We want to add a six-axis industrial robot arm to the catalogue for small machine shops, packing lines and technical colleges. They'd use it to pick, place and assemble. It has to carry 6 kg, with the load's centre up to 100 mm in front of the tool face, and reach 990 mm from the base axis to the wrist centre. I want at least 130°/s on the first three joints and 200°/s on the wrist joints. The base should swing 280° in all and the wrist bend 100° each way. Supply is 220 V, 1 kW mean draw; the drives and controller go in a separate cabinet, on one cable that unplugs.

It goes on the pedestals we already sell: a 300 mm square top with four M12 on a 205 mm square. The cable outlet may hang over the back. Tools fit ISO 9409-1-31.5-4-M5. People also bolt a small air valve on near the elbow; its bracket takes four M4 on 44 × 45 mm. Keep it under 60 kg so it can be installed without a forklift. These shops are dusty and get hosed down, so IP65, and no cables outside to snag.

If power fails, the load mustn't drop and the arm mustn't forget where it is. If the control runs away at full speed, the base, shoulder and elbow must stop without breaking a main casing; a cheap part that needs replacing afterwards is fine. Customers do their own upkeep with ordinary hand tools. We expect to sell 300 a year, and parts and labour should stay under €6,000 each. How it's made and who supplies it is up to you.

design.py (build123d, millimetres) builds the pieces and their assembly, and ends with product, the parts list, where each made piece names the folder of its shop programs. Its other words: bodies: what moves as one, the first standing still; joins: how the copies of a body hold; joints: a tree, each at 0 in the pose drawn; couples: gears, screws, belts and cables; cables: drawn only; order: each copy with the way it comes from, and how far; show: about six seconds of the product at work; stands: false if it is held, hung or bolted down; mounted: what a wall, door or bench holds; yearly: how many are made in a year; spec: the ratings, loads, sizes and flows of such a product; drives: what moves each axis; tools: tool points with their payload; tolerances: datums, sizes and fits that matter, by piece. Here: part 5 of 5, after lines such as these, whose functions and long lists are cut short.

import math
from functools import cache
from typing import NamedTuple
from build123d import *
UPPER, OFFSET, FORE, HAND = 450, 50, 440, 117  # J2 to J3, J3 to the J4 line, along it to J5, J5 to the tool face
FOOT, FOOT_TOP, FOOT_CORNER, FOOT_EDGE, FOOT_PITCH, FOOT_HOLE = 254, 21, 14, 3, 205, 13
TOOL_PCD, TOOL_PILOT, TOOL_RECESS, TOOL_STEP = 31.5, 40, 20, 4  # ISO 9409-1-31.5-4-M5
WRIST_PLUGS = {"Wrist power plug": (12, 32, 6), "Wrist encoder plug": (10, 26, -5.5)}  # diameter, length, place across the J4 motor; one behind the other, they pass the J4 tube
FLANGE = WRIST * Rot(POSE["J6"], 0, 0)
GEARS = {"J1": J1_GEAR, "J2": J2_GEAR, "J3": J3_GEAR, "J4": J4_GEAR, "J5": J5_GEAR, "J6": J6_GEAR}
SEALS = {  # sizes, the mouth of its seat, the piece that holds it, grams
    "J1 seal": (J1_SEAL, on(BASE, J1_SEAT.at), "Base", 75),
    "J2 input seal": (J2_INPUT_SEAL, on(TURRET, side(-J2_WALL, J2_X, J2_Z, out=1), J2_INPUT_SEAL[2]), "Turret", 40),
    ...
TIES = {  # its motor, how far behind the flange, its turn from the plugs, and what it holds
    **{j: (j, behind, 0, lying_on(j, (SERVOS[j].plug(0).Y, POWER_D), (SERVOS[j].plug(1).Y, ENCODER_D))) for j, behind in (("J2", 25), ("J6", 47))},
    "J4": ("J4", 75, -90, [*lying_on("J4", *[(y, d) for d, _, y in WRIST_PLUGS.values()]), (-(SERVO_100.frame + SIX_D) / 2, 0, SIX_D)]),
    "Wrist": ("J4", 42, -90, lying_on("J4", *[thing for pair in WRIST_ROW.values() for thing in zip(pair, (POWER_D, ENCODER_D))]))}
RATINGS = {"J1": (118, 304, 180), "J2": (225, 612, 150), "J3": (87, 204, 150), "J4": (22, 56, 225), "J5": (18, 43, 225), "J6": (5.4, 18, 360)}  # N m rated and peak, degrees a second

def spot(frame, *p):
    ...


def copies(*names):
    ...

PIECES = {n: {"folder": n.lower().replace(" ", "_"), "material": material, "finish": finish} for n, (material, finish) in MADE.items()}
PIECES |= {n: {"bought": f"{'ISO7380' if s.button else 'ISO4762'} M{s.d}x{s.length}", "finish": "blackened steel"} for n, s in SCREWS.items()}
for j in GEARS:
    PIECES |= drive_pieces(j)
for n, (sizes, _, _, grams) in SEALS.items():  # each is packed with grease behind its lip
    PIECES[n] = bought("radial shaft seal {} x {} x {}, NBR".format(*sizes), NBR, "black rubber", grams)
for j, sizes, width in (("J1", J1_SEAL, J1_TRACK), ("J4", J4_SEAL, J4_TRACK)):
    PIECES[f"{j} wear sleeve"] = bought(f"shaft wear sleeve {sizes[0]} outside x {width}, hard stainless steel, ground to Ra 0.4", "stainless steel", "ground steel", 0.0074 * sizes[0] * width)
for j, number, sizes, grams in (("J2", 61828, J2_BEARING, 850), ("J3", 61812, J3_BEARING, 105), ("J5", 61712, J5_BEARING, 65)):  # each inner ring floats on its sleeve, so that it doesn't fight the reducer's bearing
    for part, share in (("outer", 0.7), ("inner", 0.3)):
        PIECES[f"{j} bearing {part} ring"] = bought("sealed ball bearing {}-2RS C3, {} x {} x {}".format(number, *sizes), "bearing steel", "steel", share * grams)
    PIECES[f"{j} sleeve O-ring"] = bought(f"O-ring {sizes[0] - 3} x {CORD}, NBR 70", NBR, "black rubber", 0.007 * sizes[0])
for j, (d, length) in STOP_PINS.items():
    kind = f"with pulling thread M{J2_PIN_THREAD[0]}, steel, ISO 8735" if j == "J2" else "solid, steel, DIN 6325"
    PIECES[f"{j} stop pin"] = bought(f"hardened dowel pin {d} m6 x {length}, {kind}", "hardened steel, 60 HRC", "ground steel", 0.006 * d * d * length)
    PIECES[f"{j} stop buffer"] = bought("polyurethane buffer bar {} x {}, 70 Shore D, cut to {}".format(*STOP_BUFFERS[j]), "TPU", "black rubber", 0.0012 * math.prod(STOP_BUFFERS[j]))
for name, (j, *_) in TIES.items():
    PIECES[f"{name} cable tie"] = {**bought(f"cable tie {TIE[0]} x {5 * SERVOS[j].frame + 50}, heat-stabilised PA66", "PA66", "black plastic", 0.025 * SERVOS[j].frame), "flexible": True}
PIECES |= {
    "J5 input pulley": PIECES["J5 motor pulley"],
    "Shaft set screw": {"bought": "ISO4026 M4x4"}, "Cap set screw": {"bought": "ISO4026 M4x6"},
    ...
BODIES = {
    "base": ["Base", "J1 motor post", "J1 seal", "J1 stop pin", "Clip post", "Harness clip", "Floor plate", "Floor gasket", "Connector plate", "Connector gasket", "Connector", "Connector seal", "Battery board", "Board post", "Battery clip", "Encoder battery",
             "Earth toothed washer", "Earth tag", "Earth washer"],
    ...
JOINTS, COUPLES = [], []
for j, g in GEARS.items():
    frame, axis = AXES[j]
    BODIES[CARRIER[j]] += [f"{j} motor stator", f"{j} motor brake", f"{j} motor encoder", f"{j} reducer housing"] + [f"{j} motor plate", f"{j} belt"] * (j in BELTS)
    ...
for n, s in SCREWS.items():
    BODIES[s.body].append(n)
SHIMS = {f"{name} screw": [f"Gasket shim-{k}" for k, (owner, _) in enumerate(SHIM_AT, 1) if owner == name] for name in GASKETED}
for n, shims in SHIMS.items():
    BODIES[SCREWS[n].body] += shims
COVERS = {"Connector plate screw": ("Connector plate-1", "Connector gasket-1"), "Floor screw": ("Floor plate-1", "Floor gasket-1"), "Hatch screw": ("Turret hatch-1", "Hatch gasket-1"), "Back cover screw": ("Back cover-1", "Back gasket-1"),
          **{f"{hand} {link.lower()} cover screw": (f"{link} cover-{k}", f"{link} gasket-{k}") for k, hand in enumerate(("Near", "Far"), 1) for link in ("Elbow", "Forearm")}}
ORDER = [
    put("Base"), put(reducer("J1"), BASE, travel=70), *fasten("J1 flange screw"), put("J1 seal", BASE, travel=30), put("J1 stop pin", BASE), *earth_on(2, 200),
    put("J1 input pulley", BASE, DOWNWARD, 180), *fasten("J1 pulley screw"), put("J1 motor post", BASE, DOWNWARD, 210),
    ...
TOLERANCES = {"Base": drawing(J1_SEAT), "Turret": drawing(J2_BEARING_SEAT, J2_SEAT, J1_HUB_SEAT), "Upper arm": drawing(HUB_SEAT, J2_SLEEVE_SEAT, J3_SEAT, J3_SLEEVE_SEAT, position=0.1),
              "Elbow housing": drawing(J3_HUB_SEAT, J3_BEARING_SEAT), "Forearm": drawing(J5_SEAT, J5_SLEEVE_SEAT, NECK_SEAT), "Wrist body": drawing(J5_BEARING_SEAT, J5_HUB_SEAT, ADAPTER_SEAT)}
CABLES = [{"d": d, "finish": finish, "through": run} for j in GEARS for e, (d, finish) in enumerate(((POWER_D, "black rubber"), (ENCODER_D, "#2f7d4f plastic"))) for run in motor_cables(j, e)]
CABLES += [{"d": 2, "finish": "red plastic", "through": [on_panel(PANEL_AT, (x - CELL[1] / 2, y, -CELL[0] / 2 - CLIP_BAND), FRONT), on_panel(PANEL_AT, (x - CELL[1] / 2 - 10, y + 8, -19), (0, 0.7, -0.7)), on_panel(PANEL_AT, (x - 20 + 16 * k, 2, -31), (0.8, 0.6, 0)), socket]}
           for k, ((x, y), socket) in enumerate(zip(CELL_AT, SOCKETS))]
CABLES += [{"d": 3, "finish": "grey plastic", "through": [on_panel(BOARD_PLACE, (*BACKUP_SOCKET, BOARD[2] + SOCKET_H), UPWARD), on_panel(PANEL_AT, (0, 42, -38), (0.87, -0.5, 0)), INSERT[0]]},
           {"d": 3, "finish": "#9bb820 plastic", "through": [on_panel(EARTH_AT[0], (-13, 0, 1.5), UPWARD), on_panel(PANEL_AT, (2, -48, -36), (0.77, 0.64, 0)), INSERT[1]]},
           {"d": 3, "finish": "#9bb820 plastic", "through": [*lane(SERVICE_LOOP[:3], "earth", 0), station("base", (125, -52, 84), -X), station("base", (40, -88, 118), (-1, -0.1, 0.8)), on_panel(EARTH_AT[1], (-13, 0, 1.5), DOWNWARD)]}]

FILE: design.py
product = {
    "name": "Six-axis industrial robot arm, 990 mm reach, 6 kg payload",
    "yearly": 300,
    "pieces": PIECES,
    "bodies": {name: copies(*members) for name, members in BODIES.items()},
    "joins": [[*copies(a, b), "press"] for a, b in (
        *[(n, holder) for n, (_, _, holder, _) in SEALS.items()], ("J1 wear sleeve", "Turret"), ("J4 wear sleeve", "Forearm neck"), ("J1 cable tube", "Turret"), ("J4 cable tube", "Forearm neck"),
        ("J2 bearing outer ring", "Turret"), ("J3 bearing outer ring", "Elbow housing"), ("J5 bearing outer ring", "Wrist body"),  # with retaining compound too, as warm aluminium lets go
        ("J1 stop pin", "Base"), ("J2 stop pin", "Upper arm"), ("J3 stop pin", "J3 stop block"), ("Turret cable bush", "J1 cable tube"),
        ("Large dowel-1", "Turret"), ("Large dowel-2", "Shoulder hub"), ("Large dowel-3", "Shoulder hub"), ("Large dowel-4", "Elbow housing"), ("Large dowel-5", "Elbow housing"),
        ("Small dowel-1", "Elbow housing"), ("Small dowel-2", "Forearm neck"), ("Small dowel-3", "Forearm neck"), ("Small dowel-4", "Wrist body"))]
    + [[f"{j} stop buffer-{k}", holder, "glue"] for j, holder in (("J1", "J1 stop block-1"), ("J2", "Turret-1"), ("J3", "Elbow housing-1")) for k in (1, 2)]
    + [[stuck, cover, "glue"] for n, (cover, gasket_name) in COVERS.items() for stuck in (gasket_name, *SHIMS[n])]
    + [[f"{name} cable tie-1", f"{j} motor {'brake' if name == 'J4' else 'stator'}-1", "tie"] for name, (j, *_) in TIES.items()] + [["J4 cable tie-1", plug, "tie"] for plug in copies(*WRIST_PLUGS)]
    + [[f"Battery clip-{k}", f"Encoder battery-{k}", "clamp"] for k in (1, 2)] + [["Access plug-1", "Forearm-1", "snap"]],
    "joints": JOINTS,
    "couples": COUPLES,
    # J1 to J3 meet their buffers within a degree past these ranges, and come to rest before their links meet; J4 to J6 are limited by the controller alone.
    "drives": [{"joint": j, "by": copies(f"{j} motor stator", f"{j} motor rotor"), "rated": rated, "peak": peak, "speed": speed, "brake": True} for j, (rated, peak, speed) in RATINGS.items()],
    "tools": [{"on": "Tool flange-1", "at": spot(FLANGE, -HAND, 0, 0), "payload_kg": 6}],
    "cables": CABLES,
    "order": ORDER,
    "tolerances": TOLERANCES,
    "show": [
        {"move": {"J1": -55, "J2": -45, "J3": -5, "J5": -18}, "seconds": 1.3},
        {"move": {"J2": -10, "J3": 20, "J5": -60, "J6": 90}, "seconds": 0.9},
        {"move": {"J1": 115, "J4": 90, "J6": -180}, "seconds": 1.7},
        {"move": {"J2": -50, "J3": 5, "J4": 0, "J5": -23}, "seconds": 1.1},
        {"move": dict.fromkeys(GEARS, 0), "seconds": 1.4}],
    "stands": False,
    "mounted": ["Base-1"],
    "spec": {"grams": 50000, "volts": 220, "watts": 1000, "ip": 65, "mates": [["Tool flange-1", f"PCD {TOOL_PCD}"], ["Base-1", f"holes {FOOT_PITCH}"]]},
}
